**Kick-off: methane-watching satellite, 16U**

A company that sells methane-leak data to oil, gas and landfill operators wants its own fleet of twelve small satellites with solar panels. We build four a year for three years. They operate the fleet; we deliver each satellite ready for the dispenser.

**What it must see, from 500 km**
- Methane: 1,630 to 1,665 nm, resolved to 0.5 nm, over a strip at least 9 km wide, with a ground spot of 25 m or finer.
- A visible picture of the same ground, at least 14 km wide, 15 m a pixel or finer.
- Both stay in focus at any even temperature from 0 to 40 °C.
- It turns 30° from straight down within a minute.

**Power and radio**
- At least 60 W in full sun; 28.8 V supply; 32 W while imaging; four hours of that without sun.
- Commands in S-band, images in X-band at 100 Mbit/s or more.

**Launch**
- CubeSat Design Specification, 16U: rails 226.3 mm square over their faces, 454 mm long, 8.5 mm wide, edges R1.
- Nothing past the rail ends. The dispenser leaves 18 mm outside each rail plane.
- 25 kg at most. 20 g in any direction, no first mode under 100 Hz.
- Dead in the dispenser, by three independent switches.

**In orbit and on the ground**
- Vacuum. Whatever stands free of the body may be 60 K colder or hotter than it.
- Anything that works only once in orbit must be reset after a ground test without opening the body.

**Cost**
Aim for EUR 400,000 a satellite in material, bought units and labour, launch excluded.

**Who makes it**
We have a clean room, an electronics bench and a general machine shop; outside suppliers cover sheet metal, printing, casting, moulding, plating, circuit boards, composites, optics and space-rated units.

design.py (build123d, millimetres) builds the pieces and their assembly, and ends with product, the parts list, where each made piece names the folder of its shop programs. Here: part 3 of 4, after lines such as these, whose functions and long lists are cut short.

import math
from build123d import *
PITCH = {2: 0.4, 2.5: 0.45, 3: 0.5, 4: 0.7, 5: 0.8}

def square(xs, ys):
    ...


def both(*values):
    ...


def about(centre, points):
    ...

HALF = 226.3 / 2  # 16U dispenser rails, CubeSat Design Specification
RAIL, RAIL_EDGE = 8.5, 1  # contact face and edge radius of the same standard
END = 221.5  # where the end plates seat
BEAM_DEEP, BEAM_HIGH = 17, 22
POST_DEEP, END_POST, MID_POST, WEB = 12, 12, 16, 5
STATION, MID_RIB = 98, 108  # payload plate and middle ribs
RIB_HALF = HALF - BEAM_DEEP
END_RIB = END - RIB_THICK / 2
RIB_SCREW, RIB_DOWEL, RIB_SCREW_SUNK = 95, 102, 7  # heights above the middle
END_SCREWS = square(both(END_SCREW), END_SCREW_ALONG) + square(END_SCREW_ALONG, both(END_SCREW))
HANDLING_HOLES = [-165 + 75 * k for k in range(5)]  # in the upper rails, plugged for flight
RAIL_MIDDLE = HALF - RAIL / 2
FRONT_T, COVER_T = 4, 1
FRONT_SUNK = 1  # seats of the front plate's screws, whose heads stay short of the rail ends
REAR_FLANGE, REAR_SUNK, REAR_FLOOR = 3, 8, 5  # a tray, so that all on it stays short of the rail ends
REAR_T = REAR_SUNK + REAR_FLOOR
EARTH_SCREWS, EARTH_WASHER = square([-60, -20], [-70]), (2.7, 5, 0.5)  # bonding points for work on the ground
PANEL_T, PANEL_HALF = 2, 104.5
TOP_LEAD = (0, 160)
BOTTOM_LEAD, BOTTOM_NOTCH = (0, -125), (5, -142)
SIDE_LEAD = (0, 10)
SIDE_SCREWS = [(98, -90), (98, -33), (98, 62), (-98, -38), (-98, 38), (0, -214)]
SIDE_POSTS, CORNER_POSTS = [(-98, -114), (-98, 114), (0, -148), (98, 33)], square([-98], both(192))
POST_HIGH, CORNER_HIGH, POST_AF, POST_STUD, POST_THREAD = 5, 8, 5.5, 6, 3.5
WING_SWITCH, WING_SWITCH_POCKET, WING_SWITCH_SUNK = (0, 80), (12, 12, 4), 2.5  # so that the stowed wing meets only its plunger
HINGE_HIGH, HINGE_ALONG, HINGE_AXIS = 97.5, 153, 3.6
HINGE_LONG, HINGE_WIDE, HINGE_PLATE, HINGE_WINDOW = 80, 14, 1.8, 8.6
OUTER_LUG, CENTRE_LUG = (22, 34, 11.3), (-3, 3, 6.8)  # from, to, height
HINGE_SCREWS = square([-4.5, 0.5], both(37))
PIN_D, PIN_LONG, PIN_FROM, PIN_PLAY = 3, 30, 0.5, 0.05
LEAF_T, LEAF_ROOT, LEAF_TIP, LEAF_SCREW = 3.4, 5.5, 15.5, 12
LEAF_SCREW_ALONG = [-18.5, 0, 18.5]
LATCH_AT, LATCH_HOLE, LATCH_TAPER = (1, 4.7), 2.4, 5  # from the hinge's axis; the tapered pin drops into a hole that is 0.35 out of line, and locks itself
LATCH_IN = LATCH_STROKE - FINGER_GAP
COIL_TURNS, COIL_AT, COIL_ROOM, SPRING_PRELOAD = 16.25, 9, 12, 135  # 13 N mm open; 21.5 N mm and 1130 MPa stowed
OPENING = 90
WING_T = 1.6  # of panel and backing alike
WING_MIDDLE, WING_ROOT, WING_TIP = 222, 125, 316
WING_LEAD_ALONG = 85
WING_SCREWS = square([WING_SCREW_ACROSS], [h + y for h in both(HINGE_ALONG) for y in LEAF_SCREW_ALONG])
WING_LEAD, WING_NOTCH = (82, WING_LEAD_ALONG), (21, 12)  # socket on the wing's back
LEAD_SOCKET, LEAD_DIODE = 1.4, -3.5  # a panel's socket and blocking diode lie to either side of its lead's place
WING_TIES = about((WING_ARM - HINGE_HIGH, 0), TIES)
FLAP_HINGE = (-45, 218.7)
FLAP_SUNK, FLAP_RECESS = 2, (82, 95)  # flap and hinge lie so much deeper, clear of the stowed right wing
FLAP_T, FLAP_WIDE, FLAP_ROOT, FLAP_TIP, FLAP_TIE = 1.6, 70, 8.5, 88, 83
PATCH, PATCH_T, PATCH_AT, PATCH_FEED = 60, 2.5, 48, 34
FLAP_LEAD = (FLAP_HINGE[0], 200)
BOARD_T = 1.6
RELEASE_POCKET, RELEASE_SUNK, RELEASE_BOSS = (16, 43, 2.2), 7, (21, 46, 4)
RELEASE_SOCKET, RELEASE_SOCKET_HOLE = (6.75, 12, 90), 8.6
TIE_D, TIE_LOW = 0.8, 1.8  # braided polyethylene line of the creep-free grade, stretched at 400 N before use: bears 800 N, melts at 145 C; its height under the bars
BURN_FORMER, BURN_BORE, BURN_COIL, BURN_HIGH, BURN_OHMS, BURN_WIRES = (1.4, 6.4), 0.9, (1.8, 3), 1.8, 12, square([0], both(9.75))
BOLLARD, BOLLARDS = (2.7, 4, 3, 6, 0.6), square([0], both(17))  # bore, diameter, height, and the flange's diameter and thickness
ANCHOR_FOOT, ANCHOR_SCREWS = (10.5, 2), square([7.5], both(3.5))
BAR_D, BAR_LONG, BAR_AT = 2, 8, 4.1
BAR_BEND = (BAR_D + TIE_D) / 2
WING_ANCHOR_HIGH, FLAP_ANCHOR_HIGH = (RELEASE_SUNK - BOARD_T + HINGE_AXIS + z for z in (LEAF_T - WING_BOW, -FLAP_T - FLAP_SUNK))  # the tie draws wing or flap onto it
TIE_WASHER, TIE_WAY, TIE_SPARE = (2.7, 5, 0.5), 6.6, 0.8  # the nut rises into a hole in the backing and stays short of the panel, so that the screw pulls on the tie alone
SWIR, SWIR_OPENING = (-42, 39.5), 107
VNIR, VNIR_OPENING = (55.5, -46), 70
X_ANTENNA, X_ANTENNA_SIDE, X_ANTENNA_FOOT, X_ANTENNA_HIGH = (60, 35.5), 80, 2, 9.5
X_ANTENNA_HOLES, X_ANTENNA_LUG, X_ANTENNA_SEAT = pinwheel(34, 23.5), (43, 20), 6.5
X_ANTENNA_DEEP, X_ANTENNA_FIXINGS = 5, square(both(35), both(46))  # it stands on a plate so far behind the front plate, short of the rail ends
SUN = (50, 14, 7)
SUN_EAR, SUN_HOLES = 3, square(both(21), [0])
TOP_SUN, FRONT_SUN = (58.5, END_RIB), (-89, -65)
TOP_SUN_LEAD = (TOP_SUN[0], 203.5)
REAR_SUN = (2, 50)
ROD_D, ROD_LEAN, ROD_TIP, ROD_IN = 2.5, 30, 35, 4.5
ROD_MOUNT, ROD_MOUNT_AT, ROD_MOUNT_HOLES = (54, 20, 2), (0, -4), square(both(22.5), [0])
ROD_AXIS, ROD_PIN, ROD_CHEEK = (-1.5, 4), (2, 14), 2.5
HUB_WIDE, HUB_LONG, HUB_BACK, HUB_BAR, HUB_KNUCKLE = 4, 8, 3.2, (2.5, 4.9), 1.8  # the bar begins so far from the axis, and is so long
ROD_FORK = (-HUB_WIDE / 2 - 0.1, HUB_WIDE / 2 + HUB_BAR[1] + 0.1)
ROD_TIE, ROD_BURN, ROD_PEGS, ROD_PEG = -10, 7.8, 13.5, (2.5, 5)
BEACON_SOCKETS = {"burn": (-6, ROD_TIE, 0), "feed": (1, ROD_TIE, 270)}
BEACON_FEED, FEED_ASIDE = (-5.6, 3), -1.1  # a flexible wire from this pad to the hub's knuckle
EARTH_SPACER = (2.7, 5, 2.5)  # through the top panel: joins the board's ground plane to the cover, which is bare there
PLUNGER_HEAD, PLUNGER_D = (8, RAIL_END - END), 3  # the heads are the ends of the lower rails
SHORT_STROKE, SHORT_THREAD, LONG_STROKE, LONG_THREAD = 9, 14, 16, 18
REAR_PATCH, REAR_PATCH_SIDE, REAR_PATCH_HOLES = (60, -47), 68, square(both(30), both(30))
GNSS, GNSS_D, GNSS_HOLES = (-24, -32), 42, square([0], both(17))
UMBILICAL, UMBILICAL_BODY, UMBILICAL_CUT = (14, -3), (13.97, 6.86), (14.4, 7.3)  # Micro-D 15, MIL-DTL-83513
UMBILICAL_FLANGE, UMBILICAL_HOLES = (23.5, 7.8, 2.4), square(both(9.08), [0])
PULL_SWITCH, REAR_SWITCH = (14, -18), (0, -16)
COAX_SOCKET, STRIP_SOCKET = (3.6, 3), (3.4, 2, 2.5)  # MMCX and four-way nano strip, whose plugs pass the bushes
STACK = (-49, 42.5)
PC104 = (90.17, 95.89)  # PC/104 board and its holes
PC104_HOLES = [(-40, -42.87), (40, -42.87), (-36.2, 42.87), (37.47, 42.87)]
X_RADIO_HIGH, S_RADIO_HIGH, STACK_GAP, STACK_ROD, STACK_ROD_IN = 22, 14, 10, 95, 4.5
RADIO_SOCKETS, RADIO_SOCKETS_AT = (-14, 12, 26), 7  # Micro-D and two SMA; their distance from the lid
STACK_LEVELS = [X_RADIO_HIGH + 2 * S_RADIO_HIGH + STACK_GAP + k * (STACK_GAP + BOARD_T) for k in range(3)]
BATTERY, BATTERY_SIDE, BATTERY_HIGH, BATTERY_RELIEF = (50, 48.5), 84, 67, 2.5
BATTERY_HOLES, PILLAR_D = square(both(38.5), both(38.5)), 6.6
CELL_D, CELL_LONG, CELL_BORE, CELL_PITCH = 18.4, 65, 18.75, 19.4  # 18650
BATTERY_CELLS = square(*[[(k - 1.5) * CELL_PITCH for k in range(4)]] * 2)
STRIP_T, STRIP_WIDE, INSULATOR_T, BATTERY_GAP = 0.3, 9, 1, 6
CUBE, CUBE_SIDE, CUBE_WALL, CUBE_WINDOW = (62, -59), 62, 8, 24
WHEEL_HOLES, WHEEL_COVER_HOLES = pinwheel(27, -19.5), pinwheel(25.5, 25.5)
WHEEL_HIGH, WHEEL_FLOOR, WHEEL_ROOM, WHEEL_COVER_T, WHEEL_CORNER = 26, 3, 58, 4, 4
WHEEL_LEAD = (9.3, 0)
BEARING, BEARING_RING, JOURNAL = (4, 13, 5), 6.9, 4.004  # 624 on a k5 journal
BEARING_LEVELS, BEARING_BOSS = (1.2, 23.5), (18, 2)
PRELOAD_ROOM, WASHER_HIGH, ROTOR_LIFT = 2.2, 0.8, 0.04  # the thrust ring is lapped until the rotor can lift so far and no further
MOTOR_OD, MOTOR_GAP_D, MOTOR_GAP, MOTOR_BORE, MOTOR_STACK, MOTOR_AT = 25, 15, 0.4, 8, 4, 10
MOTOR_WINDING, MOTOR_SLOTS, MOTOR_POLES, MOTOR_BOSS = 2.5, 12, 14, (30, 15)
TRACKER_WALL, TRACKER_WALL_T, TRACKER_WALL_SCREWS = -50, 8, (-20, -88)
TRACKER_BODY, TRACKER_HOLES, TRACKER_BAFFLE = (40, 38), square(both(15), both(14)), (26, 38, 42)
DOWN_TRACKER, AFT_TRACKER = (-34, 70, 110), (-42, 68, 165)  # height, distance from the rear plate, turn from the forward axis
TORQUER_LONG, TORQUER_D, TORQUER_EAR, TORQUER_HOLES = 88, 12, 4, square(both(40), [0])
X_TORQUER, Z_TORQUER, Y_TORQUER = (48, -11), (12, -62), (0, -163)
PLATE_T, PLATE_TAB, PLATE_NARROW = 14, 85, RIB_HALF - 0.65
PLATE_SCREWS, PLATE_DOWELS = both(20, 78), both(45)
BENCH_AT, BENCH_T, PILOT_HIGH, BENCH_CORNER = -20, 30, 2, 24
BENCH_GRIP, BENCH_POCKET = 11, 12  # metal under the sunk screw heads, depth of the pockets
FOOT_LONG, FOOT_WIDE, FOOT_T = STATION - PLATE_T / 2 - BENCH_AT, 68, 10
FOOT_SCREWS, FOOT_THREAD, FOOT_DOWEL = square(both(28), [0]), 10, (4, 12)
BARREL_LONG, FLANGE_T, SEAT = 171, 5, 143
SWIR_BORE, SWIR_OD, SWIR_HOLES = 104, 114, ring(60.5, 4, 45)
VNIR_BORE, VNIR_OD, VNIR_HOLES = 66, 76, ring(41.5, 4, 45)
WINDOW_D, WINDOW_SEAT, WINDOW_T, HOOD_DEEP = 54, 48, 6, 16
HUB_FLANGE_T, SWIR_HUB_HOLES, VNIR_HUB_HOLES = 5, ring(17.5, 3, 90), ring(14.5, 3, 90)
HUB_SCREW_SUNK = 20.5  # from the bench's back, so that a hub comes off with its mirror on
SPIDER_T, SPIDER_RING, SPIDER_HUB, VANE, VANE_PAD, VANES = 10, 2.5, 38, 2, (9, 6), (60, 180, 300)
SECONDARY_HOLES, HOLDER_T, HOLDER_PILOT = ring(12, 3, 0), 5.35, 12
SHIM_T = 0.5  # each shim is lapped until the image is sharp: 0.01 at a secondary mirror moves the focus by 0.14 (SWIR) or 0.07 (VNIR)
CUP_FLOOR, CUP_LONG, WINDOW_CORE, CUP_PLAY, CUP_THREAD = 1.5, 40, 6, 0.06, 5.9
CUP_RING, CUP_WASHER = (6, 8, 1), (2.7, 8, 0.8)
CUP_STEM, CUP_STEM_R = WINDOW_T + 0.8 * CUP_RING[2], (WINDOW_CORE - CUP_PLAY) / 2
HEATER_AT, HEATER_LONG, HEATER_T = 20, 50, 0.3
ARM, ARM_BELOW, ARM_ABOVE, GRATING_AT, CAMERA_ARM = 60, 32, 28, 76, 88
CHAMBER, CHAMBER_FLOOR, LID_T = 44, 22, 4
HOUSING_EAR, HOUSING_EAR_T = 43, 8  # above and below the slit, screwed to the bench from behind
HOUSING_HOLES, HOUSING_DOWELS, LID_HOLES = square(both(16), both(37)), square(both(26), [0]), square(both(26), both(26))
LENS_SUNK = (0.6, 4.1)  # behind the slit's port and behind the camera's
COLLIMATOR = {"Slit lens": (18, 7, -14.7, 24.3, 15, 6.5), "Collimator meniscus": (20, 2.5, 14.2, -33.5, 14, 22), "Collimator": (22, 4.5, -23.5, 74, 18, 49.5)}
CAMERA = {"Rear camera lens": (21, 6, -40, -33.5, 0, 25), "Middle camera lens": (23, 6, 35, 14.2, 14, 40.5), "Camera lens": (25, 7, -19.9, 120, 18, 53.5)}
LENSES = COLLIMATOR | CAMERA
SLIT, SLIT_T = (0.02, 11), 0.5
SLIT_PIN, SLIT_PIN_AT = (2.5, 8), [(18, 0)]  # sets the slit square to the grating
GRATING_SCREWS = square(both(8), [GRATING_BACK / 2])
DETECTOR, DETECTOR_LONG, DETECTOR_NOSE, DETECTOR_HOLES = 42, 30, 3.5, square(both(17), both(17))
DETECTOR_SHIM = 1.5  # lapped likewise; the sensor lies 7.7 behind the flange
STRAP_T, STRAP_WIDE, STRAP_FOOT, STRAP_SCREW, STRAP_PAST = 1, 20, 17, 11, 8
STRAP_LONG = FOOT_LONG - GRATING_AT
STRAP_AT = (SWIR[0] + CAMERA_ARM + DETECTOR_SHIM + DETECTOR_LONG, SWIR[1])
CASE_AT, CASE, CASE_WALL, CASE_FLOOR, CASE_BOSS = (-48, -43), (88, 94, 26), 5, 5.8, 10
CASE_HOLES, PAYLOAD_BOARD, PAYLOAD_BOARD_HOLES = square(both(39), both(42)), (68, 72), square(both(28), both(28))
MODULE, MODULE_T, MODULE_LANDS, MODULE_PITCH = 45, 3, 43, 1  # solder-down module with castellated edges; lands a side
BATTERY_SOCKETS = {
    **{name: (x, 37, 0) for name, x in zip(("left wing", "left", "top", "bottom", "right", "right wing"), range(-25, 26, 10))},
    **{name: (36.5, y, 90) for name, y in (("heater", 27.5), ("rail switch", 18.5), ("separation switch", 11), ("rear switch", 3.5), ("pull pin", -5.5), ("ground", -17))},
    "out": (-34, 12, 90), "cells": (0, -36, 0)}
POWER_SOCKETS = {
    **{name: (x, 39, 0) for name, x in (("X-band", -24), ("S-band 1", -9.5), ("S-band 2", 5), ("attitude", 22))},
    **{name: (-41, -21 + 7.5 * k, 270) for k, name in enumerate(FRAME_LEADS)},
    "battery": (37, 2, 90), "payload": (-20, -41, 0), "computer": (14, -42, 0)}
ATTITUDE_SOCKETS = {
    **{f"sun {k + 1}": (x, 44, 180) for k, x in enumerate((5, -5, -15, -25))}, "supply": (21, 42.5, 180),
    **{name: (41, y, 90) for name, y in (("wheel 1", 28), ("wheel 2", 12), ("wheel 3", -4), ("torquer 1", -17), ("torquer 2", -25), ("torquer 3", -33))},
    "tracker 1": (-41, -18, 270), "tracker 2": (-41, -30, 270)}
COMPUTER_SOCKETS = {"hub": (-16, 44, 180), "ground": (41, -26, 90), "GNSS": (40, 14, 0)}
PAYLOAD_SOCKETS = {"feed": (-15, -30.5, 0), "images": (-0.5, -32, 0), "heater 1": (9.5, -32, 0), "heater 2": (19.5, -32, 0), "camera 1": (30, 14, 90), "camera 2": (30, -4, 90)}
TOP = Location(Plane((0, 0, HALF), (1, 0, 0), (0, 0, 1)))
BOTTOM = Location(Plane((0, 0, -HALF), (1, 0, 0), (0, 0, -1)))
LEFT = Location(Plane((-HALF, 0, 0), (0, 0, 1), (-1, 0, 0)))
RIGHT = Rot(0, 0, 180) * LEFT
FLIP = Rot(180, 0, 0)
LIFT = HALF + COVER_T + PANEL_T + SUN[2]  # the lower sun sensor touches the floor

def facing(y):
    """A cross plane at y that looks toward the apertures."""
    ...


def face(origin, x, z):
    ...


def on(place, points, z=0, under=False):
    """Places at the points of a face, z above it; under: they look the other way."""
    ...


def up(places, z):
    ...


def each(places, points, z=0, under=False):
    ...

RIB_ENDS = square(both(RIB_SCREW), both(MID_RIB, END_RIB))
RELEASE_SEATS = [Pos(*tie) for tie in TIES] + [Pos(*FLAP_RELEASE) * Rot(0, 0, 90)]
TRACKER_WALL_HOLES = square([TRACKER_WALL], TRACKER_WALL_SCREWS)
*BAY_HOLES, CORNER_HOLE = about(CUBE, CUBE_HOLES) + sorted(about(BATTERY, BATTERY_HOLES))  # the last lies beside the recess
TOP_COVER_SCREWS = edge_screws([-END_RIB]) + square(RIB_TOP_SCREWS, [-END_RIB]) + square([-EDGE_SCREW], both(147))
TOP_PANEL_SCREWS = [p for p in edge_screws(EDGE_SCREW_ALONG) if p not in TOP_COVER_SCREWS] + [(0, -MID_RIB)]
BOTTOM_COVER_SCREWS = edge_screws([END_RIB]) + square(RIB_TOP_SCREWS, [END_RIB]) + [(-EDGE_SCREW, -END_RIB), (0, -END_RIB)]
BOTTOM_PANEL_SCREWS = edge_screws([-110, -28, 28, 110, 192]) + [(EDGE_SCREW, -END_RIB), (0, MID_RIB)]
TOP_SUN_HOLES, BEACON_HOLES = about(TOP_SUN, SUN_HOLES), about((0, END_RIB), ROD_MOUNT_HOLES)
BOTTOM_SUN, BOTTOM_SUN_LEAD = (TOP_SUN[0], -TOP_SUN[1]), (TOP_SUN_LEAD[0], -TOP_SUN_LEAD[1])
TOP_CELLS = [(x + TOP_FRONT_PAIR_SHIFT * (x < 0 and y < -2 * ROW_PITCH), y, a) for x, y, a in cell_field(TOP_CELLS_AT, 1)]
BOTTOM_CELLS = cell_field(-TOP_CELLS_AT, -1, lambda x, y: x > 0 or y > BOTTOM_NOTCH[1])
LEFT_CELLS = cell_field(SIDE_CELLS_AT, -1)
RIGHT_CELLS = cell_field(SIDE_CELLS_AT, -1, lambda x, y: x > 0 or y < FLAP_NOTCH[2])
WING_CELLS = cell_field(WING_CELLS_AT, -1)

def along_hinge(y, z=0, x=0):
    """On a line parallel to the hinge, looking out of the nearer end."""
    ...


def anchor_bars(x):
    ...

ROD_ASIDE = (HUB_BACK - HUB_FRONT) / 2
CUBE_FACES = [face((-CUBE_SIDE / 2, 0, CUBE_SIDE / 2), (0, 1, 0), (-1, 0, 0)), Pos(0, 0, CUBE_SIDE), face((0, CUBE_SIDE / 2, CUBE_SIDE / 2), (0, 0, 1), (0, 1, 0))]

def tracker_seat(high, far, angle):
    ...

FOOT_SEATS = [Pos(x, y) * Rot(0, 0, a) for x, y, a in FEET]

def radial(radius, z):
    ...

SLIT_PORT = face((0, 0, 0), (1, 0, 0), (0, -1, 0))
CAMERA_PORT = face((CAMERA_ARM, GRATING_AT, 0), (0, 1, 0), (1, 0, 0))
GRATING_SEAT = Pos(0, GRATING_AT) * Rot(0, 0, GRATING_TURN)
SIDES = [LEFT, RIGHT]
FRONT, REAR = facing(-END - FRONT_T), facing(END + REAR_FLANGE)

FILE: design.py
AERIAL = facing(-END + X_ANTENNA_DEEP)  # where the X-band antenna seats
RECESS, BAY = REAR * Pos(0, 0, REAR_SUNK), REAR * Pos(0, 0, REAR_T)
ON_TOP, ON_BOTTOM = TOP * Pos(0, 0, COVER_T + PANEL_T), BOTTOM * Pos(0, 0, COVER_T + PANEL_T)
HINGES = [side * Pos(HINGE_HIGH, y) for side in SIDES for y in both(HINGE_ALONG)] + [RIGHT * Pos(*FLAP_HINGE, -FLAP_SUNK) * Rot(0, 0, 90)]
PIVOTS = [hinge * Pos(0, 0, HINGE_AXIS) for hinge in HINGES]
LEAVES = PIVOTS[:4] + [PIVOTS[4] * Rot(0, -OPENING, 0)]
FLAP = LEAVES[4] * face((-FLAP_T, 0, 0), (0, 1, 0), (1, 0, 0))
WINGS = [Rot(0, 0, a) * Pos(-WING_MIDDLE, 0, HINGE_HIGH + LEAF_T) for a in (0, 180)]
LATCHES = [hinge * along_hinge(s * OUTER_LUG[0], HINGE_AXIS + LATCH_AT[1], LATCH_AT[0]) * FLIP for hinge, s in zip(HINGES, (-1, 1, -1, 1, -1))]  # at the outer ends
SPRINGS = [pivot * face((0, y, 0), (0, 0, -1), (0, -1, 0)) for pivot in PIVOTS for y in both(COIL_AT)]
RELEASES = up([side * seat for side in SIDES for seat in RELEASE_SEATS[:2]] + [RIGHT * RELEASE_SEATS[2]], -RELEASE_SUNK)
ANCHORS = up(RELEASES, BOARD_T)
RAIL_ENDS = [face((x, s * END, -RAIL_MIDDLE), (1, 0, 0), (0, s, 0)) for s in (-1, 1) for x in both(RAIL_MIDDLE)]
SWITCHES = [RAIL_ENDS[0], *(side * Pos(*WING_SWITCH, -WING_SWITCH_SUNK) for side in SIDES), *on(RECESS, [REAR_SWITCH], 0, True)]
SUN_SENSORS = [ON_TOP * Pos(*TOP_SUN), ON_BOTTOM * Pos(*BOTTOM_SUN) * Rot(0, 0, 180), facing(-END) * Pos(*FRONT_SUN, -SUN_EAR) * Rot(0, 0, 90), RECESS * Pos(*REAR_SUN) * Rot(0, 0, 90) * FLIP]
BEACON = TOP * Pos(0, END_RIB, COVER_T + EARTH_SPACER[2])
ROD_SEAT = BEACON * Pos(0, 0, BOARD_T)
ROD_PIVOT = ROD_SEAT * Pos(0, *ROD_AXIS)
ROD_HUB = ROD_PIVOT * Rot(-ROD_LEAN, 0, 0)
GROUND = RECESS * Pos(*UMBILICAL) * FLIP
PANELS = [(TOP * Pos(0, 0, COVER_T), PANEL_T, TOP_CELLS), (BOTTOM * Pos(0, 0, COVER_T), PANEL_T, BOTTOM_CELLS), (LEFT, PANEL_T, LEFT_CELLS), (RIGHT, PANEL_T, RIGHT_CELLS),
          *((wing * Pos(0, 0, WING_T), WING_T, WING_CELLS) for wing in WINGS)]
RIBS = [TOP * Pos(0, y) for y in (-END_RIB, -MID_RIB, END_RIB)] + [BOTTOM * Pos(0, -y) for y in (-END_RIB, -MID_RIB, END_RIB)]
BOARDS = BAY * Pos(*STACK)
PACK = BAY * Pos(*BATTERY, INSULATOR_T)
CELL_SEAT = (BATTERY_HIGH - CELL_LONG) / 2
BRACKET = BAY * Pos(*CUBE)
WHEELS = [BRACKET * side for side in CUBE_FACES]
WALL = face((TRACKER_WALL - TRACKER_WALL_T / 2, BAY.position.Y, 0), (0, 0, 1), (1, 0, 0))
TRACKERS = [WALL * Pos(0, 0, TRACKER_WALL_T) * tracker_seat(*DOWN_TRACKER), WALL * tracker_seat(*AFT_TRACKER) * Rot(0, 180, 0)]
BULKHEAD, DECK, BENCH = facing(STATION + PLATE_T / 2), facing(STATION - PLATE_T / 2), facing(BENCH_AT)
TORQUERS = [BULKHEAD * Pos(*X_TORQUER) * FLIP, BULKHEAD * Pos(*Z_TORQUER) * Rot(0, 0, 90) * FLIP, RIGHT * Pos(*Y_TORQUER, -WEB) * Rot(0, 0, 90) * FLIP]
BIG, SMALL = BENCH * Pos(*SWIR, BENCH_T), BENCH * Pos(*VNIR, BENCH_T)
SPECTROMETER = Pos(SWIR[0], BENCH_AT, SWIR[1])
LENS_CELLS = [SPECTROMETER * port * Pos(0, 0, -sunk) * FLIP for port, sunk in zip((SLIT_PORT, CAMERA_PORT), LENS_SUNK)]
DETECTORS = [seat * Pos(0, 0, DETECTOR_SHIM) for seat in (SPECTROMETER * CAMERA_PORT, BENCH * Pos(*VNIR) * Rot(0, 180, 0))]
STRAP = DECK * Pos(*STRAP_AT)
COMPUTER = DECK * Pos(*CASE_AT)


def stands_up(x, y):
    """Neighbouring pairs of battery cells point opposite ways, so that the strips join them in series."""
    return (round(y / CELL_PITCH + 1.5) % 2 == 0) == (x < 0)


PLACES = {
    "Side frame": SIDES,
    "Rib": RIBS,
    "Rib dowel": [rib * face((s * (RIB_HALF - 5.5), 0, RIB_DOWEL - HALF), (0, 1, 0), (s, 0, 0)) for s in (-1, 1) for rib in RIBS],
    "Rib screw": on(LEFT, [p for p in RIB_ENDS if p[1] != MID_RIB], -RIB_SCREW_SUNK) + on(RIGHT, [p for p in RIB_ENDS if p[1] != -MID_RIB], -RIB_SCREW_SUNK),
    "Rail plug": [side * face((HALF - 0.1, y, -RAIL / 2), (0, 1, 0), (1, 0, 0)) for side in SIDES for y in HANDLING_HOLES],
    "Front plate": [facing(-END)],
    "Front screw": on(FRONT, END_SCREWS, -FRONT_SUNK),
    "Earth washer": on(FRONT, EARTH_SCREWS, -FRONT_SUNK),
    "Earth screw": on(FRONT, EARTH_SCREWS, EARTH_WASHER[2] - FRONT_SUNK),
    "Rear plate": [REAR],
    "Rear screw": on(REAR, END_SCREWS, 0, True),
    "Top cover": [TOP],
    "Bottom cover": [BOTTOM],
    "Cover screw": on(TOP, TOP_COVER_SCREWS, COVER_T) + on(BOTTOM, BOTTOM_COVER_SCREWS, COVER_T),
    "Cover bush": on(TOP, [TOP_SUN_LEAD], 0, True) + on(BOTTOM, [BOTTOM_SUN_LEAD], 0, True),
    "Lead bush": each(SIDES, [(HINGE_HIGH, WING_LEAD_ALONG)], -BEAM_DEEP, True) + on(RIGHT, [FLAP_LEAD], -WEB, True) + on(BAY, [REAR_PATCH, GNSS, REAR_SUN]),
    "Top panel": [PANELS[0][0]],
    "Bottom panel": [PANELS[1][0]],
    "Left panel": [LEFT],
    "Right panel": [RIGHT],
    "Panel screw": on(ON_TOP, TOP_PANEL_SCREWS) + on(ON_BOTTOM, BOTTOM_PANEL_SCREWS),
    "Side screw": each(SIDES, SIDE_SCREWS, PANEL_T),
    "Wing post": each(SIDES, SIDE_POSTS, PANEL_T),
    "Corner post": each(SIDES, CORNER_POSTS, PANEL_T),
    "Solar cell": [place * Pos(x, y, thick) * Rot(0, 0, a) for place, thick, cells in PANELS for x, y, a in cells],
    "Wing backing": WINGS,
    "Wing panel": up(WINGS, WING_T),
    "Wing screw": each(WINGS, WING_SCREWS, 2 * WING_T),
    "Tie nut": each(WINGS, WING_TIES, WING_T - TIE_SPARE),
    "Tie washer": each(WINGS, WING_TIES, 2 * WING_T),
    "Tie screw": each(WINGS, WING_TIES, 2 * WING_T + TIE_WASHER[2]),
    "Hinge base": HINGES,
    "Hinge leaf": LEAVES,
    "Hinge pin": [pivot * along_hinge(y) for pivot in PIVOTS for y in both(PIN_FROM)],
    "Wing spring": SPRINGS[:8],
    "Flap spring": SPRINGS[8:],
    "Latch body": LATCHES,
    "Latch pin": LATCHES[:4] + up(LATCHES[4:], -LATCH_IN),
    "Hinge screw": each(HINGES, HINGE_SCREWS, HINGE_PLATE),
    "Flap plate": [FLAP],
    "Flap patch antenna": on(FLAP, [(0, PATCH_AT)], FLAP_T),
    "Flap screw": on(FLAP, square(LEAF_SCREW_ALONG, [LEAF_SCREW]), 0, True),
    "Release board": RELEASES,
    "Burn wire": each(ANCHORS, BURN_WIRES) + [ROD_SEAT * Pos(x, ROD_TIE) * Rot(0, 0, 90) for x in both(ROD_BURN)],
    "Wing anchor": ANCHORS[:4],
    "Flap anchor": ANCHORS[4:],
    "Anchor bar": [seat * bar for seat in ANCHORS for bar in anchor_bars(BAR_LONG / 2)],
    "Bollard": each(ANCHORS, BOLLARDS),
    "Release screw": [p for seat in ANCHORS for p in on(seat, ANCHOR_SCREWS, ANCHOR_FOOT[1]) + on(seat, BOLLARDS, BOLLARD[2])],
    "Switch body": SWITCHES,
    "Switch plunger": up(SWITCHES, PLUNGER_HEAD[1]),
    "Separation switch body": [RAIL_ENDS[1]],

    "Separation switch plunger": up(RAIL_ENDS[1:2], PLUNGER_HEAD[1]),
    "Pusher body": RAIL_ENDS[2:],
    "Pusher pin": up(RAIL_ENDS[2:], PLUNGER_HEAD[1]),
    "Sun sensor": SUN_SENSORS,
    "Fitting screw": each(SUN_SENSORS[:2], SUN_HOLES, SUN_EAR),
    "Sensor screw": on(SUN_SENSORS[2], SUN_HOLES, 0, True) + on(SUN_SENSORS[3], SUN_HOLES, SUN_EAR) + on(RECESS, about(REAR_PATCH, REAR_PATCH_HOLES) + about(GNSS, GNSS_HOLES), -2, True),
    "Earth spacer": on(TOP, BEACON_HOLES, COVER_T),
    "Beacon board": [BEACON],
    "Beacon screw": on(ROD_SEAT, ROD_MOUNT_HOLES, ROD_MOUNT[2]),
    "Rod mount": [ROD_SEAT],
    "Rod pin": [ROD_PIVOT * face(((sum(ROD_FORK) + ROD_PIN[1]) / 2, 0, 0), (0, 1, 0), (-1, 0, 0))],
    "Rod spring": [ROD_PIVOT * face(((HUB_WIDE + HUB_BAR[1]) / 2, 0, 0), (0, 0, -1), (1, 0, 0))],
    "Rod hub": [ROD_HUB],
    "Beacon rod": on(ROD_HUB, [(0, ROD_ASIDE)]),
    "X-band antenna": on(AERIAL, [X_ANTENNA]),
    "Antenna screw": on(AERIAL, about(X_ANTENNA, X_ANTENNA_HOLES), X_ANTENNA_SEAT),
    "Antenna plate": on(AERIAL, [X_ANTENNA], -FRONT_T),
    "Antenna spacer": on(AERIAL, about(X_ANTENNA, X_ANTENNA_FIXINGS)),
    "Antenna plate screw": on(AERIAL, about(X_ANTENNA, X_ANTENNA_FIXINGS), -FRONT_T, True),
    "Rear patch antenna": on(RECESS, [REAR_PATCH], 0, True),
    "GNSS antenna": on(RECESS, [GNSS], 0, True),
    "Ground connector": [GROUND],
    "Jackpost": [p * Rot(0, 0, 30) for p in on(GROUND, UMBILICAL_HOLES, UMBILICAL_FLANGE[2])],
    "Jackpost nut": [p * Rot(0, 0, 30) for p in on(GROUND, UMBILICAL_HOLES, -REAR_FLOOR, True)],
    "Pull-pin switch": on(RECESS, [PULL_SWITCH], 0, True),
    "Stack rod": on(BOARDS, PC104_HOLES, STACK_ROD - STACK_ROD_IN),
    "X-band transmitter": [BOARDS],
    "S-band transceiver": [BOARDS * Pos(0, 0, X_RADIO_HIGH + k * S_RADIO_HIGH) for k in range(2)],
    "Stack spacer": [p for z in STACK_LEVELS for p in on(BOARDS, PC104_HOLES, z - STACK_GAP)],
    "Computer board": up([BOARDS], STACK_LEVELS[0]),
    "Attitude board": up([BOARDS], STACK_LEVELS[1]),
    "Power board": up([BOARDS], STACK_LEVELS[2]),
    "Stack nut": on(BOARDS, PC104_HOLES, STACK_LEVELS[2] + BOARD_T),
    "Battery block": [PACK],
    "Battery cell": [PACK * (Pos(x, y, CELL_SEAT) if stands_up(x, y) else Pos(x, y, CELL_SEAT + CELL_LONG) * FLIP) for x, y in BATTERY_CELLS],
    "Series strip": on(PACK, square(both(CELL_PITCH), both(CELL_PITCH)), CELL_SEAT - STRIP_T) + on(PACK, square(both(CELL_PITCH), [0]), CELL_SEAT + CELL_LONG),
    "Cross strip": on(PACK, [(0, 1.5 * CELL_PITCH)], CELL_SEAT + CELL_LONG),
    "Terminal strip": on(PACK, square(both(CELL_PITCH), [-1.5 * CELL_PITCH]), CELL_SEAT + CELL_LONG),
    "Battery insulator": [PACK * Pos(0, 0, z) for z in (-INSULATOR_T, BATTERY_HIGH)],
    "Battery heater": [PACK * face((0, BATTERY_SIDE / 2, BATTERY_HIGH / 2), (1, 0, 0), (0, 1, 0))],
    "Battery spacer": on(PACK, BATTERY_HOLES, BATTERY_HIGH + INSULATOR_T),
    "Battery board": up([PACK], BATTERY_HIGH + INSULATOR_T + BATTERY_GAP),
    "Battery screw": on(PACK, BATTERY_HOLES, BATTERY_HIGH + INSULATOR_T + BATTERY_GAP + BOARD_T),
    "Bay screw": on(RECESS, BAY_HOLES, 0, True),
    "Corner screw": on(REAR, [CORNER_HOLE], 0, True),
    "Wheel bracket": [BRACKET],
    "Wheel housing": WHEELS,
    "Wheel stator": up(WHEELS, MOTOR_AT),
    "Wheel rotor": up(WHEELS, MOTOR_AT),
    "Wheel shaft": WHEELS,
    "Flywheel": WHEELS,
    "Bearing inner ring": [p for wheel in WHEELS for z in BEARING_LEVELS for p in up([wheel], z)],
    "Bearing outer ring": [p for wheel in WHEELS for z in BEARING_LEVELS for p in up([wheel], z)],
    "Thrust ring": up(WHEELS, BEARING_LEVELS[1] + BEARING[2]),
    "Wave washer": up(WHEELS, BEARING_LEVELS[1] + BEARING[2] + PRELOAD_ROOM - WASHER_HIGH),
    "Wheel cover": up(WHEELS, WHEEL_HIGH),
    "Wheel cover screw": each(WHEELS, WHEEL_COVER_HOLES, WHEEL_HIGH + WHEEL_COVER_T),
    "Wheel screw": each(WHEELS, WHEEL_HOLES, WHEEL_HIGH + WHEEL_COVER_T),
    "Tracker bracket": [WALL],
    "Star tracker": TRACKERS,
    "Tracker screw": each(TRACKERS, TRACKER_HOLES, TRACKER_BODY[0]),
    "Tracker bracket screw": on(RECESS, TRACKER_WALL_HOLES, 0, True),
    "Magnetic torquer": TORQUERS,
    "Torquer screw": each(TORQUERS, TORQUER_HOLES, TORQUER_EAR),
    "Payload plate": [BULKHEAD],
    "Payload dowel": [face((s * (HALF - POST_DEEP - 6), STATION, z), (0, 1, 0), (s, 0, 0)) for s in (-1, 1) for z in PLATE_DOWELS],
    "Payload screw": on(LEFT, square(PLATE_SCREWS, [STATION]), -4.5) + on(RIGHT, square(PLATE_SCREWS, [-STATION]), -4.5),
    "Bench foot": [DECK * seat * Pos(0, 0, FOOT_LONG / 2) * Rot(90, 0, 0) for seat in FOOT_SEATS],
    "Foot dowel": [p for seat in FOOT_SEATS for p in (DECK * seat * Pos(0, 0, FOOT_DOWEL[1] / 2) * FLIP, BENCH * seat * Pos(0, 0, -FOOT_DOWEL[1] / 2))],
    "Foot screw": each([BULKHEAD * seat for seat in FOOT_SEATS], FOOT_SCREWS, 5.5, True),
    "Bench screw": each([BENCH * seat for seat in FOOT_SEATS], FOOT_SCREWS, BENCH_GRIP),
    "Optical bench": [BENCH],
    "SWIR barrel": [BIG],
    "VNIR barrel": [SMALL],
    "Barrel screw": on(BIG, SWIR_HOLES, FLANGE_T) + on(SMALL, VNIR_HOLES, FLANGE_T),
    "SWIR heater": up([BIG], HEATER_AT),
    "VNIR heater": up([SMALL], HEATER_AT),
    "SWIR mirror hub": up([BIG], PILOT_HIGH),
    "VNIR mirror hub": up([SMALL], PILOT_HIGH),
    "Hub screw": on(BENCH, about(SWIR, SWIR_HUB_HOLES) + about(VNIR, VNIR_HUB_HOLES), HUB_SCREW_SUNK, True),
    "SWIR primary mirror": up([BIG], PILOT_HIGH + HUB_FLANGE_T),
    "VNIR primary mirror": up([SMALL], PILOT_HIGH + HUB_FLANGE_T),
    "Spider": up([BIG], SEAT),
    "Spider screw": [BIG * p for p in radial(SWIR_OD / 2, SEAT + SPIDER_T / 2)],
    "SWIR focus shim": up([BIG], SEAT - SHIM_T),
    "Secondary holder": up([BIG], SEAT - SHIM_T - HOLDER_T),
    "Secondary screw": on(BIG, SECONDARY_HOLES, SEAT + SPIDER_T),
    "SWIR secondary mirror": on(BIG, [(0, 0)], SEAT - SHIM_T - HOLDER_T, True),
    "VNIR focus shim": up([SMALL], SEAT),
    "VNIR window": up([SMALL], SEAT + SHIM_T),
    "Secondary cup": on(SMALL, [(0, 0)], SEAT + SHIM_T, True),
    "Cup ring": up([SMALL], SEAT + SHIM_T + WINDOW_T),
    "Cup washer": up([SMALL], SEAT + SHIM_T + CUP_STEM),
    "Cup screw": up([SMALL], SEAT + SHIM_T + CUP_STEM + CUP_WASHER[2]),
    "VNIR secondary mirror": on(SMALL, [(0, 0)], SEAT + SHIM_T - CUP_FLOOR, True),
    "Window ring": up([SMALL], SEAT + SHIM_T + WINDOW_T),
    "Spectrometer housing": [SPECTROMETER],
    "Housing dowel": on(SPECTROMETER * SLIT_PORT, HOUSING_DOWELS, -5),
    "Housing screw": on(SPECTROMETER * SLIT_PORT, HOUSING_HOLES, -HOUSING_EAR_T, True),
    "Spectrometer lid": on(SPECTROMETER, [(0, GRATING_AT)], ARM_ABOVE),
    "Lid screw": on(SPECTROMETER, about((0, GRATING_AT), LID_HOLES), ARM_ABOVE + LID_T),
    "Collimator cell": LENS_CELLS[:1],
    "Camera cell": LENS_CELLS[1:],
    **{name: up([cell], lens[-1]) for cell, lenses in zip(LENS_CELLS, (COLLIMATOR, CAMERA)) for name, lens in lenses.items()},
    "Slit": up(LENS_CELLS[:1], -SLIT_T),
    "Slit pin": on(LENS_CELLS[0], SLIT_PIN_AT, SLIT_PIN[1] - SLIT_T, True),
    "Grating mount": [SPECTROMETER * GRATING_SEAT],
    "Grating": [SPECTROMETER * GRATING_SEAT],
    "Grating screw": on(SPECTROMETER * GRATING_SEAT, GRATING_SCREWS, 4 - ARM_BELOW, True),
    "Detector shim": up(DETECTORS, -DETECTOR_SHIM),
    "SWIR detector": DETECTORS[:1],
    "VNIR detector": DETECTORS[1:],
    "Strip filter": on(DETECTORS[1], [(0, 0)], -DETECTOR_NOSE, True),
    "Detector screw": each(DETECTORS, DETECTOR_HOLES, DETECTOR_LONG),
    "Thermal strap": [STRAP],
    "Strap screw": [STRAP * Pos(STRAP_SCREW, 0, STRAP_T), STRAP * face((STRAP_T, 0, STRAP_LONG), (0, 1, 0), (1, 0, 0))],
    "Payload case": [COMPUTER],
    "Thermal pad": up([COMPUTER], CASE_FLOOR),
    "Graphics module": up([COMPUTER], CASE_BOSS - MODULE_T),
    "Payload board": up([COMPUTER], CASE_BOSS),
    "Payload board screw": on(COMPUTER, PAYLOAD_BOARD_HOLES, CASE_BOSS + BOARD_T),
    "Payload lid": up([COMPUTER], CASE[2]),
    "Case screw": on(COMPUTER, CASE_HOLES, CASE[2] + LID_T),
}
STAND = Pos(0, 0, LIFT)


def copies(name, piece):
    return [STAND * place * piece for place in PLACES[name]]


# ---------------------------------------------------------------- words for the product's lists
HARD, ALLOY, SHEET = "aluminium 7075-T6", "aluminium 6061-T6", "aluminium 5052-H32"
STAINLESS, SHIM_STOCK, SPRING_WIRE, TITANIUM, BRASS = "stainless steel 303", "stainless steel 304", "stainless spring steel 301", "titanium grade 2", "brass C360"
BLACK, MATT, WHITE, GREEN, FOIL = "#333333 anodised aluminium", "#0c0c0c paint", "white plastic", "green plastic", "#c87a1e plastic"
LATCH = "spring index plunger M4 x 12 with rest position, pin 2 with 5 degree taper, stroke 2, stainless, 1 to 3 N"
PUSHER = "spring plunger M5 with head, stroke 4, steel, 5 to 18 N"
SWITCH = "spring plunger limit switch M5, stroke 9, 36 V 1 A"
LONG_SWITCH = "spring plunger separation switch M5, stroke 16, 36 V 1 A"
MOTOR = "frameless brushless motor 25 x 4, bore 8, 12 V, 0.012 N m, 8000 rpm, Hall sensors"
BANDS = ["SWIR", "VNIR"]
WHEEL_AXES = ["wheel X", "wheel Y", "wheel Z"]
LATCH_NAMES = [f"{name} latch" for name in ("left front", "left rear", "right rear", "right front", "flap")]
HINGE_BODIES = ["left wing", "left wing", "right wing", "right wing", "flap"]
SWITCH_NAMES = ["rail switch", "left wing switch", "right wing switch", "rear switch"]


def made(folder, material, finish, **more):
    return {"folder": folder, "material": material, "finish": finish, **more}


def screw(name, finish="stainless steel"):
    return {"bought": name, "finish": finish}


def thread(male, m, start, end, pitch=None):
    return {"male": male, "d": m, "pitch": pitch or PITCH[m], "from": [0, 0, start], "to": [0, 0, end]}


def unit(name, material, finish, grams, *threads):
    return {"bought": name, "material": material, "finish": finish, "grams": grams, **({"threads": list(threads)} if threads else {})}


def standoff(high, grams):
    return unit(f"male-female hexagon standoff M3 x {high} + {POST_STUD}, {POST_AF} across flats, brass", "brass", "brass", grams,
                thread(True, 3, -1.5 * PITCH[3], -POST_STUD), thread(False, 3, high, high - POST_THREAD))


def glass(kind, name, grams, coat="coated 1050-1700 nm"):
    d, thick, front, back, *_ = LENSES[name]
    return unit(f"{kind} lens {d} x {thick}, R {abs(front)} and {abs(back)}, N-SF6, {coat}", "glass", "clear glass", grams)


def point(place, *at):
    return [round(v, 3) for v in (STAND * place * Pos(*(at or (0, 0, 0)))).position]


def way(place, *along):
    return [round(v, 5) + 0.0 for v in (place * Pos(*(along or (0, 0, 1)))).position - place.position]


def one(name, k=0):
    return f"{name}-{k + 1}"


def some(name, which=None):
    return [one(name, k) for k in (range(len(PLACES[name])) if which is None else which)]


def share(k, count):
    return range(k * count, (k + 1) * count)


def cells_of(k):
    first = sum(len(cells) for _, _, cells in PANELS[:k])
    return range(first, first + len(PANELS[k][2]))


def put(name, which=None, along=(0, 0, 1), travel=40, together=None):
    """Steps that fit these copies, each coming from its own direction along."""
    steps = {}
    for k in range(len(PLACES[name])) if which is None else which:
        steps.setdefault(tuple(way(PLACES[name][k], *along)), []).extend([one(name, k)] + ([one(together, k)] if together else []))
    return [{"put": names, "from": list(direction), "travel": travel} for direction, names in steps.items()]


def group(name, *steps):
    return [{"group": name, "steps": [step for some_steps in steps for step in some_steps]}]


def fit(name, direction, travel=60):
    return [{"put": ["@" + name], "from": list(direction), "travel": travel}]


def first(name, k=0):
    return [{"put": [one(name, k)]}]


BACK, FORE, AFT = (0, 0, -1), (0, -1, 0), (0, 1, 0)


def panel_steps(k, name, copy=0):
    ties = share(copy, 2)
    wing = put("Wing backing", [copy], BACK, 10) + put("Tie washer", ties) + put("Tie screw", ties) + put("Tie nut", ties, BACK) if name == "Wing panel" else []
    return group(f"panel {k + 1}", first(name, copy), put("Solar cell", cells_of(k), travel=10), wing)


def hinge_steps(k):
    springs = put("Wing spring", share(k, 2), (-1, 0, 0), 20) if k < 4 else put("Flap spring", None, (-1, 0, 0), 20)
    flap = put("Flap plate", None, BACK, 10) + put("Flap screw") + put("Flap patch antenna") if k == 4 else []
    return group(f"hinge {k + 1}", first("Hinge base", k), springs, put("Hinge leaf", [k], (0, 0, 1) if k < 4 else (1, 0, 0), 25), put("Hinge pin", share(k, 2)), flap)


def release_steps(k):
    return [*group(f"release {k + 1}", first("Release board", k), put("Burn wire", share(k, 2))),
            *group(f"anchor {k + 1}", first("Wing anchor", k) if k < 4 else first("Flap anchor"), put("Anchor bar", share(k, 2), travel=15))]


def releases():
    parts = [step for k, seat in enumerate(RELEASES) for name in ("release", "anchor") for step in fit(f"{name} {k + 1}", way(seat), 30)]
    return parts + put("Bollard") + put("Release screw")


def beacon_steps():
    return [*group("beacon board", first("Beacon board"), put("Burn wire", (10, 11))), *group("rod", first("Rod hub"), put("Beacon rod")),
            *group("beacon", first("Rod mount"), put("Rod spring", None, (-1, 0, 0), 15), fit("rod", way(ROD_SEAT), 20), put("Rod pin", travel=20))]


def wheel_steps(k):
    bearings = share(k, 2)
    rotor = group(f"rotor {k + 1}", first("Wheel shaft", k), put("Flywheel", [k]), put("Wheel rotor", [k], BACK), put("Bearing inner ring", bearings[:1], BACK, 20, "Bearing outer ring"),
                  put("Bearing inner ring", bearings[1:], travel=20, together="Bearing outer ring"))
    return rotor + group(f"wheel {k + 1}", first("Wheel housing", k), put("Wheel stator", [k]), fit(f"rotor {k + 1}", way(WHEELS[k])), put("Thrust ring", [k]), put("Wave washer", [k]),
                         put("Wheel cover", [k]), put("Wheel cover screw", share(k, 4)))


def bay_steps():
    wheels = group("wheels", first("Wheel bracket"), *(fit(f"wheel {k + 1}", way(WHEELS[k])) + put("Wheel screw", share(k, 4)) for k in range(3)))
    cells = [{"put": some("Battery cell"), "from": list(FORE), "travel": 80}]
    battery = group("battery", first("Battery block"), cells, put("Series strip", range(4), BACK), put("Series strip", (4, 5)), put("Cross strip"), put("Terminal strip"), put("Battery heater"),
                    put("Battery insulator", [1]), put("Battery spacer"), put("Battery board"), put("Battery screw"))
    trackers = group("trackers", first("Tracker bracket"), put("Star tracker"), put("Tracker screw", travel=60))
    stack = [step for k, board in enumerate(("Computer board", "Attitude board", "Power board")) for step in put("Stack spacer", share(k, 4), travel=60) + put(board)]
    return [step for k in range(3) for step in wheel_steps(k)] + wheels + battery + trackers + group(
        "bay", first("Rear plate"), put("Lead bush", (3, 4, 5)), put("Ground connector"), put("Jackpost"), put("Jackpost nut"),
        put("Stack rod"), put("X-band transmitter", travel=100), put("S-band transceiver", [0], travel=100), put("S-band transceiver", [1], travel=100), stack, put("Stack nut"),
        put("Battery insulator", [0], travel=100), fit("battery", FORE, 110), fit("wheels", FORE, 110), put("Bay screw"), put("Corner screw"), fit("trackers", FORE, 110), put("Tracker bracket screw"),
        put("Rear patch antenna"), put("GNSS antenna"), put("Pull-pin switch"), put("Sun sensor", [3]), put("Sensor screw", range(2, len(PLACES["Sensor screw"]))))


def payload_steps():
    return [
        *group("slit cell", first("Collimator cell"), *(put(lens, travel=60) for lens in COLLIMATOR)),
        *group("camera cell", first("Camera cell"), *(put(lens) for lens in CAMERA)),
        *group("grating", first("Grating mount"), put("Grating", None, (0, -1, 0))),
        *group("spectrometer", first("Spectrometer housing"), put("Housing dowel"), put("Slit pin"), fit("slit cell", FORE, 70), put("Slit", None, BACK), fit("camera cell", (1, 0, 0), 70),
               fit("grating", (0, 0, 1), 70), put("Grating screw"), put("Spectrometer lid"), put("Lid screw"), put("Detector shim", [0]), put("SWIR detector"), put("Detector screw", range(4))),
        *group("secondary", first("Spider"), put("SWIR focus shim", None, BACK), put("Secondary holder", None, BACK), put("Secondary screw"), put("SWIR secondary mirror")),
        *group("window", first("VNIR window"), put("Secondary cup"), put("VNIR secondary mirror"), put("Cup ring"), put("Cup washer"), put("Cup screw")),
        *(step for band in BANDS for step in group(f"{band} primary", first(f"{band} mirror hub"), put(f"{band} primary mirror", travel=70))),
        *(step for k in range(3) for step in group(f"foot {k + 1}", first("Bench foot", k), put("Foot dowel", share(k, 2)))),
        *group("camera", first("VNIR detector"), put("Strip filter")),
        *group("card", first("Payload board"), put("Graphics module", None, BACK)),
        *group("imagers", first("Optical bench"), *(fit(f"foot {k + 1}", AFT) for k in range(3)), put("Bench screw"), *(fit(f"{band} primary", FORE) for band in BANDS), put("Hub screw"),
               fit("spectrometer", AFT), put("Housing screw"), put("Detector shim", [1]), fit("camera", AFT), put("Detector screw", range(4, 8)), put("SWIR barrel", travel=80),
               put("VNIR barrel", travel=80), put("Barrel screw"), put("SWIR heater", travel=160), put("VNIR heater", travel=160), fit("secondary", FORE), put("Spider screw"),
               put("VNIR focus shim"), fit("window", FORE), put("Window ring")),
        *group("payload", first("Payload plate"), put("Payload dowel"), put("Payload case"), put("Thermal pad"), fit("card", FORE), put("Payload board screw"), put("Payload lid"), put("Case screw"), put("Thermal strap", travel=70),
               put("Strap screw", [0]), fit("imagers", FORE, 80), put("Foot screw"), put("Strap screw", [1]), put("Magnetic torquer", (0, 1)), put("Torquer screw", range(4))),
    ]


def order():
    return [
        *(step for k, name in enumerate(("Top panel", "Bottom panel", "Left panel", "Right panel")) for step in panel_steps(k, name)),
        *panel_steps(4, "Wing panel", 0), *panel_steps(5, "Wing panel", 1),
        *(step for k in range(5) for step in hinge_steps(k)),
        *(step for k in range(5) for step in release_steps(k)),
        *beacon_steps(), *bay_steps(), *payload_steps(),
        *group("right side", first("Side frame", 1), put("Lead bush", (1, 2)), put("Magnetic torquer", [2]), put("Torquer screw", (4, 5))),
        *group("front", first("Front plate"), put("Antenna spacer", None, BACK), put("Antenna plate", None, BACK), put("Antenna plate screw"),
               put("Sun sensor", [2], BACK), put("Sensor screw", (0, 1))),
        *group("top", first("Top cover"), put("Cover bush", [0])), *group("bottom", first("Bottom cover"), put("Cover bush", [1])),
        *(step for k in range(6) for step in group(f"rib {k + 1}", first("Rib", k), put("Rib dowel", (k, k + 6)))),
        *first("Side frame"), *put("Lead bush", [0]),
        *fit("payload", (1, 0, 0), 240), *({"put": [f"@rib {k + 1}"], "path": [[6, 0, 0], way(rib, 0, 0, 40)]} for k, rib in enumerate(RIBS)),
        *fit("right side", (1, 0, 0)), *put("Rib screw"), *put("Payload screw"), *put("Rail plug"),
        *fit("bay", AFT, 130), *put("Rear screw"), *fit("front", FORE), *put("Front screw"), *put("Earth washer"), *put("Earth screw"),
        *put("X-band antenna"), *put("Antenna screw"),
        *put("Switch body", together="Switch plunger"), *put("Separation switch body", together="Separation switch plunger"), *put("Pusher body", together="Pusher pin"),
        *releases(), *fit("top", way(TOP)), *fit("bottom", way(BOTTOM)), *put("Cover screw"),
        *(step for k in range(4) for step in fit(f"panel {k + 1}", way(PANELS[k][0]))), *put("Panel screw"), *put("Side screw"), *put("Wing post"), *put("Corner post"),
        *put("Sun sensor", (0, 1)), *put("Fitting screw"), *put("Earth spacer"), *fit("beacon board", way(TOP)), *fit("beacon", way(TOP)), *put("Beacon screw"),
        *(step for k in range(5) for step in fit(f"hinge {k + 1}", way(HINGES[k]))), *put("Hinge screw"), *put("Latch body", None, BACK, 25, "Latch pin"),
        *fit("panel 5", (0, 0, 1)), *fit("panel 6", (0, 0, 1)), *put("Wing screw"),
    ]


def joins():
    # Each solar cell is bonded with silicone, and its two tabs are soldered to the panel's pads; the tabs are not drawn
    glued = [(one("Solar cell", c), panel) for k, panel in enumerate(["Top panel-1", "Bottom panel-1", "Left panel-1", "Right panel-1", *some("Wing panel")]) for c in cells_of(k)]
    glued += [(cell, "Battery block-1") for cell in some("Battery cell")]
    for a, b in (("Wing panel", "Wing backing"), ("Flap patch antenna", "Flap plate"), ("Battery heater", "Battery block"), ("Wheel stator", "Wheel housing"),
                 ("Wheel rotor", "Wheel shaft"), ("SWIR heater", "SWIR barrel"), ("VNIR heater", "VNIR barrel"), ("SWIR primary mirror", "SWIR mirror hub"), ("VNIR primary mirror", "VNIR mirror hub"),
                 ("SWIR secondary mirror", "Secondary holder"), ("VNIR secondary mirror", "Secondary cup"), ("Window ring", "VNIR barrel"),
                 ("Slit", "Collimator cell"), ("Grating", "Grating mount"), ("Strip filter", "VNIR detector"), ("Thermal pad", "Payload case")):
        glued += zip(some(a), some(b))
    for cell, lenses in (("Collimator cell-1", COLLIMATOR), ("Camera cell-1", CAMERA)):
        glued += [(cell, "Spectrometer housing-1"), *((one(lens), cell) for lens in lenses)]
    glued += zip(some("Cover bush") + some("Lead bush"), ["Top cover-1", "Bottom cover-1", *some("Side frame", (0, 1, 1))] + ["Rear plate-1"] * 3)
    pressed = [*zip(some("Rib dowel"), 2 * some("Rib")), *((dowel, "Payload plate-1") for dowel in some("Payload dowel")), *zip(some("Flywheel"), some("Wheel shaft")),
               *((one("Hinge pin", k), one("Hinge base", k // 2)) for k in range(10)), *((one("Bearing inner ring", k), one("Wheel shaft", k // 2)) for k in range(6)),
               *((one("Anchor bar", k), (some("Wing anchor") + some("Flap anchor"))[k // 2]) for k in range(10)), *((one("Foot dowel", k), one("Bench foot", k // 2)) for k in range(6)),
               *((dowel, "Spectrometer housing-1") for dowel in some("Housing dowel") + some("Slit pin")), ("Rod pin-1", "Rod mount-1")]
    welded = []
    for name, across, along in (("Series strip", 2, 2), ("Cross strip", 4, 1), ("Terminal strip", 2, 1)):
        for k, place in enumerate(PLACES[name]):
            at = (PACK.inverse() * place).position
            welded += [(one(name, k), one("Battery cell", c)) for c, (x, y) in enumerate(BATTERY_CELLS) if abs(x - at.X) < across * CELL_PITCH / 2 and abs(y - at.Y) < along * CELL_PITCH / 2]
    soldered = [("Graphics module-1", "Payload board-1"), ("Beacon rod-1", "Rod hub-1"),
                *((one("Burn wire", k), (some("Release board") + some("Beacon board"))[k // 2]) for k in range(12))]
    return [[a, b, how] for pairs, how in ((glued, "glue"), (pressed, "press"), (welded, "weld"), (soldered, "solder")) for a, b in pairs]


def hinge(name, place, limits, axis=(0, 1, 0)):
    return {"name": name, "type": "hinge", "on": "body", "moves": name, "at": point(place), "axis": way(place, *axis), "range": limits}


def slide(name, place, limits):
    return {"name": name, "type": "slide", "on": "body", "moves": name, "at": point(place), "axis": way(place, *BACK), "range": limits}


def spring_ends(name, k, body, coil, turns):
    (_, radius, pitch, legs), place = coil, PLACES[name][k]
    high = pitch * turns / 2
    return {"copy": one(name, k), "from": ["body", point(place, radius, -legs[0], -high)], "to": [body, point(place * Rot(0, 0, 360 * turns), radius, legs[1], high)]}


# ---------------------------------------------------------------- harness
BEND, PLUG_HIGH = 3.1, 2.2  # a cable's bend radius in diameters; the middle of a plug above its board
# diameter and colour; fluoropolymer wire. Every core that ends in a JST GH contact is AWG 28 and 0.8 across its insulation; bought pigtails are spliced to it.
FLEX, SINGLE = (0.6, "yellow plastic"), (1.5, "red plastic")  # AWG 32 and AWG 20, soldered at both ends
SENSE, TWIN = (0.8, "yellow plastic"), (1.6, "red plastic")  # 1 and 2 x AWG 28
QUAD, EIGHT, BUNDLE = (2, "white plastic"), (2.7, "blue plastic"), (3.6, "white plastic")  # 4, 8 and 15 x AWG 28
CHARGE, FEED, MAIN = (2.2, "red plastic"), (2.6, "red plastic"), (3.2, "red plastic")  # 2, 4 and 6 to 8 x AWG 24
THIN_COAX, COAX = (1.2, "grey plastic"), (2.2, "#b88a5a plastic")


def spot(place, x=0, y=0, z=0):
    return (place * Pos(x, y, z)).position


def plugs(board, sockets):
    return {name: spot(PLACES[board][0], x, y, BOARD_T + PLUG_HIGH) for name, (x, y, _) in sockets.items()}


def radio_plug(place, high, k, aside=0):
    return spot(place, RADIO_SOCKETS[k] + aside, PC104[1] / 2 + 4, high - RADIO_SOCKETS_AT)


def lead(kind, start, legs, end, hinged=None):
    """Each leg runs along its axis to the body's coordinate given, or else to the end's.
    hinged: the body and place beyond a hinge where it begins; it slides in its hole as the hinge turns, and takes its slack from the first legs."""
    path = [start]
    for leg in legs.split():
        axis, corner = "xyz".index(leg[0]), list(path[-1])
        corner[axis] = float(leg[1:] or tuple(end)[axis])
        path.append(Vector(corner))
    path[-1] = end
    ways = [(b - a).normalized() for a, b in zip(path, path[1:])]
    marks = [("body", corner + run * (side * BEND * kind[0]), run) for corner, *pair in zip(path[1:], ways, ways[1:]) for side, run in zip((-1, 1), pair)]
    marks = [("body", start, ways[0]), *marks, ("body", end, ways[-1])]
    if hinged:
        marks.insert(0, (hinged[0], hinged[1].position, Vector(way(hinged[1], 1, 0, 0))))
    return {"d": kind[0], "finish": kind[1], "through": [[body, point(Pos(at)), [round(v, 4) + 0.0 for v in run]] for body, at, run in marks]}


def flap_tie(side):
    """From its bollard over the burn wire, round the bar and up through the flap."""
    seat, eye, ahead = ANCHORS[4], BAR_AT - BAR_BEND, (0, -side, 0)
    marks = [(BOLLARDS[1][1] - (BOLLARD[1] + TIE_D) / 2, BOLLARD[2] - BOLLARD[4] - TIE_D / 2, ahead), (BURN_WIRES[1][1], BURN_HIGH + (BURN_COIL[0] + TIE_D) / 2, ahead),
             (BAR_AT, TIE_LOW, ahead), (eye, TIE_LOW + BAR_BEND, (0, 0, 1)), (eye, FLAP_ANCHOR_HIGH + FLAP_T, (0, 0, 1))]
    return {"d": TIE_D, "finish": WHITE, "through": [["body", point(seat, 0, side * y, z), way(seat, *run)] for y, z, run in marks]}


def rod_feed():
    """From under the hub's knuckle, down onto the board and round to its pad."""
    (x, y), r = BEACON_FEED, FLEX[0] / 2
    knuckle, bend = ROD_HUB * Rot(ROD_LEAN, 0, 0), ROD_AXIS[1] - HUB_KNUCKLE - r
    across = y - ROD_AXIS[0] - bend
    marks = [(FEED_ASIDE, ROD_AXIS[0] + bend, (0, 1, 0)), (FEED_ASIDE - across, y, (-1, 0, 0)), (x, y, (-1, 0, 0))]
    return {"d": FLEX[0], "finish": FLEX[1], "through": [["beacon", point(knuckle, FEED_ASIDE, 0, -HUB_KNUCKLE), way(knuckle, *BACK)],
                                                         *(["body", point(ROD_SEAT, x, y, r), way(ROD_SEAT, *run)] for x, y, run in marks)]}


BATTERY_PLUG, POWER_PLUG, ATTITUDE_PLUG = plugs("Battery board", BATTERY_SOCKETS), plugs("Power board", POWER_SOCKETS), plugs("Attitude board", ATTITUDE_SOCKETS)
COMPUTER_PLUG, PAYLOAD_PLUG = plugs("Computer board", COMPUTER_SOCKETS), plugs("Payload board", PAYLOAD_SOCKETS)
X_RADIO, S_RADIOS = (BOARDS, X_RADIO_HIGH), [(place, S_RADIO_HIGH) for place in PLACES["S-band transceiver"]]
PANEL_PLUGS = [spot(place, x, y - LEAD_SOCKET, -PLUG_HIGH) for (place, _, _), (x, y) in zip(PANELS, (TOP_LEAD, BOTTOM_LEAD, SIDE_LEAD, SIDE_LEAD))]
WING_PLUGS = [(name, wing * Pos(WING_LEAD[0] + LEAD_SOCKET, WING_LEAD[1], WING_T - PLUG_HIGH)) for name, wing in zip(("left wing", "right wing"), WINGS)]
WING_HOLES = [spot(side, HINGE_HIGH, WING_LEAD_ALONG, PANEL_T) for side in SIDES]
FLAP_FEED = "flap", FLAP * Pos(0, PATCH_FEED, FLAP_T - THIN_COAX[0] / 2) * Rot(0, 0, -90)
SWITCH_TAILS = [spot(place, z=-SHORT_THREAD) for place in (*SWITCHES, *PLACES["Pull-pin switch"])] + [spot(RAIL_ENDS[1], -2.5, 0, 1 - LONG_THREAD)]
RELEASE_PLUGS = [spot(place, *RELEASE_SOCKET[:2], -PLUG_HIGH) for place in RELEASES]

BEACON_PLUG = {name: spot(BEACON, x, y, -PLUG_HIGH) for name, (x, y, _) in BEACON_SOCKETS.items()}
WINDINGS = [spot(wheel, *WHEEL_LEAD, MOTOR_AT - MOTOR_WINDING - 1) for wheel in WHEELS]
COILS = [spot(place, TORQUER_LONG / 2 - 12, -TORQUER_D / 2 - 3, TORQUER_D - 3) for place in TORQUERS]
TRACKER_PLUGS = [spot(place, TRACKER_BODY[0] / 2 + 2, 0, TRACKER_BODY[0] / 2) for place in TRACKERS]
SUN_LEADS = [spot(place, y=STRIP_SOCKET[2] - SUN[1] / 2, z=SUN_EAR) for place in SUN_SENSORS[:2]] + [spot(place, z=STRIP_SOCKET[2]) for place in SUN_SENSORS[2:]]
CAMERA_PLUGS = [spot(place, 0, DETECTOR / 2 + 4, 18) for place in DETECTORS]
HEATER_LEADS = [spot(BIG, 0, -SWIR_OD / 2 - HEATER_T, HEATER_AT + 10), spot(SMALL, 0, -VNIR_OD / 2 - HEATER_T, HEATER_AT + 10)]
GROUND_PINS = [spot(GROUND, x, 0, -7) for x in both(3)]
LOW_TAP, HIGH_TAP, STRIP_EDGE = CELL_SEAT - STRIP_T / 2, CELL_SEAT + CELL_LONG + STRIP_T / 2, 1.5 * CELL_PITCH + STRIP_WIDE / 2
TAP_PLUGS = {k: BATTERY_PLUG["cells"] + Vector(1.25 * k, 0, 0) for k in range(-3, 4)}
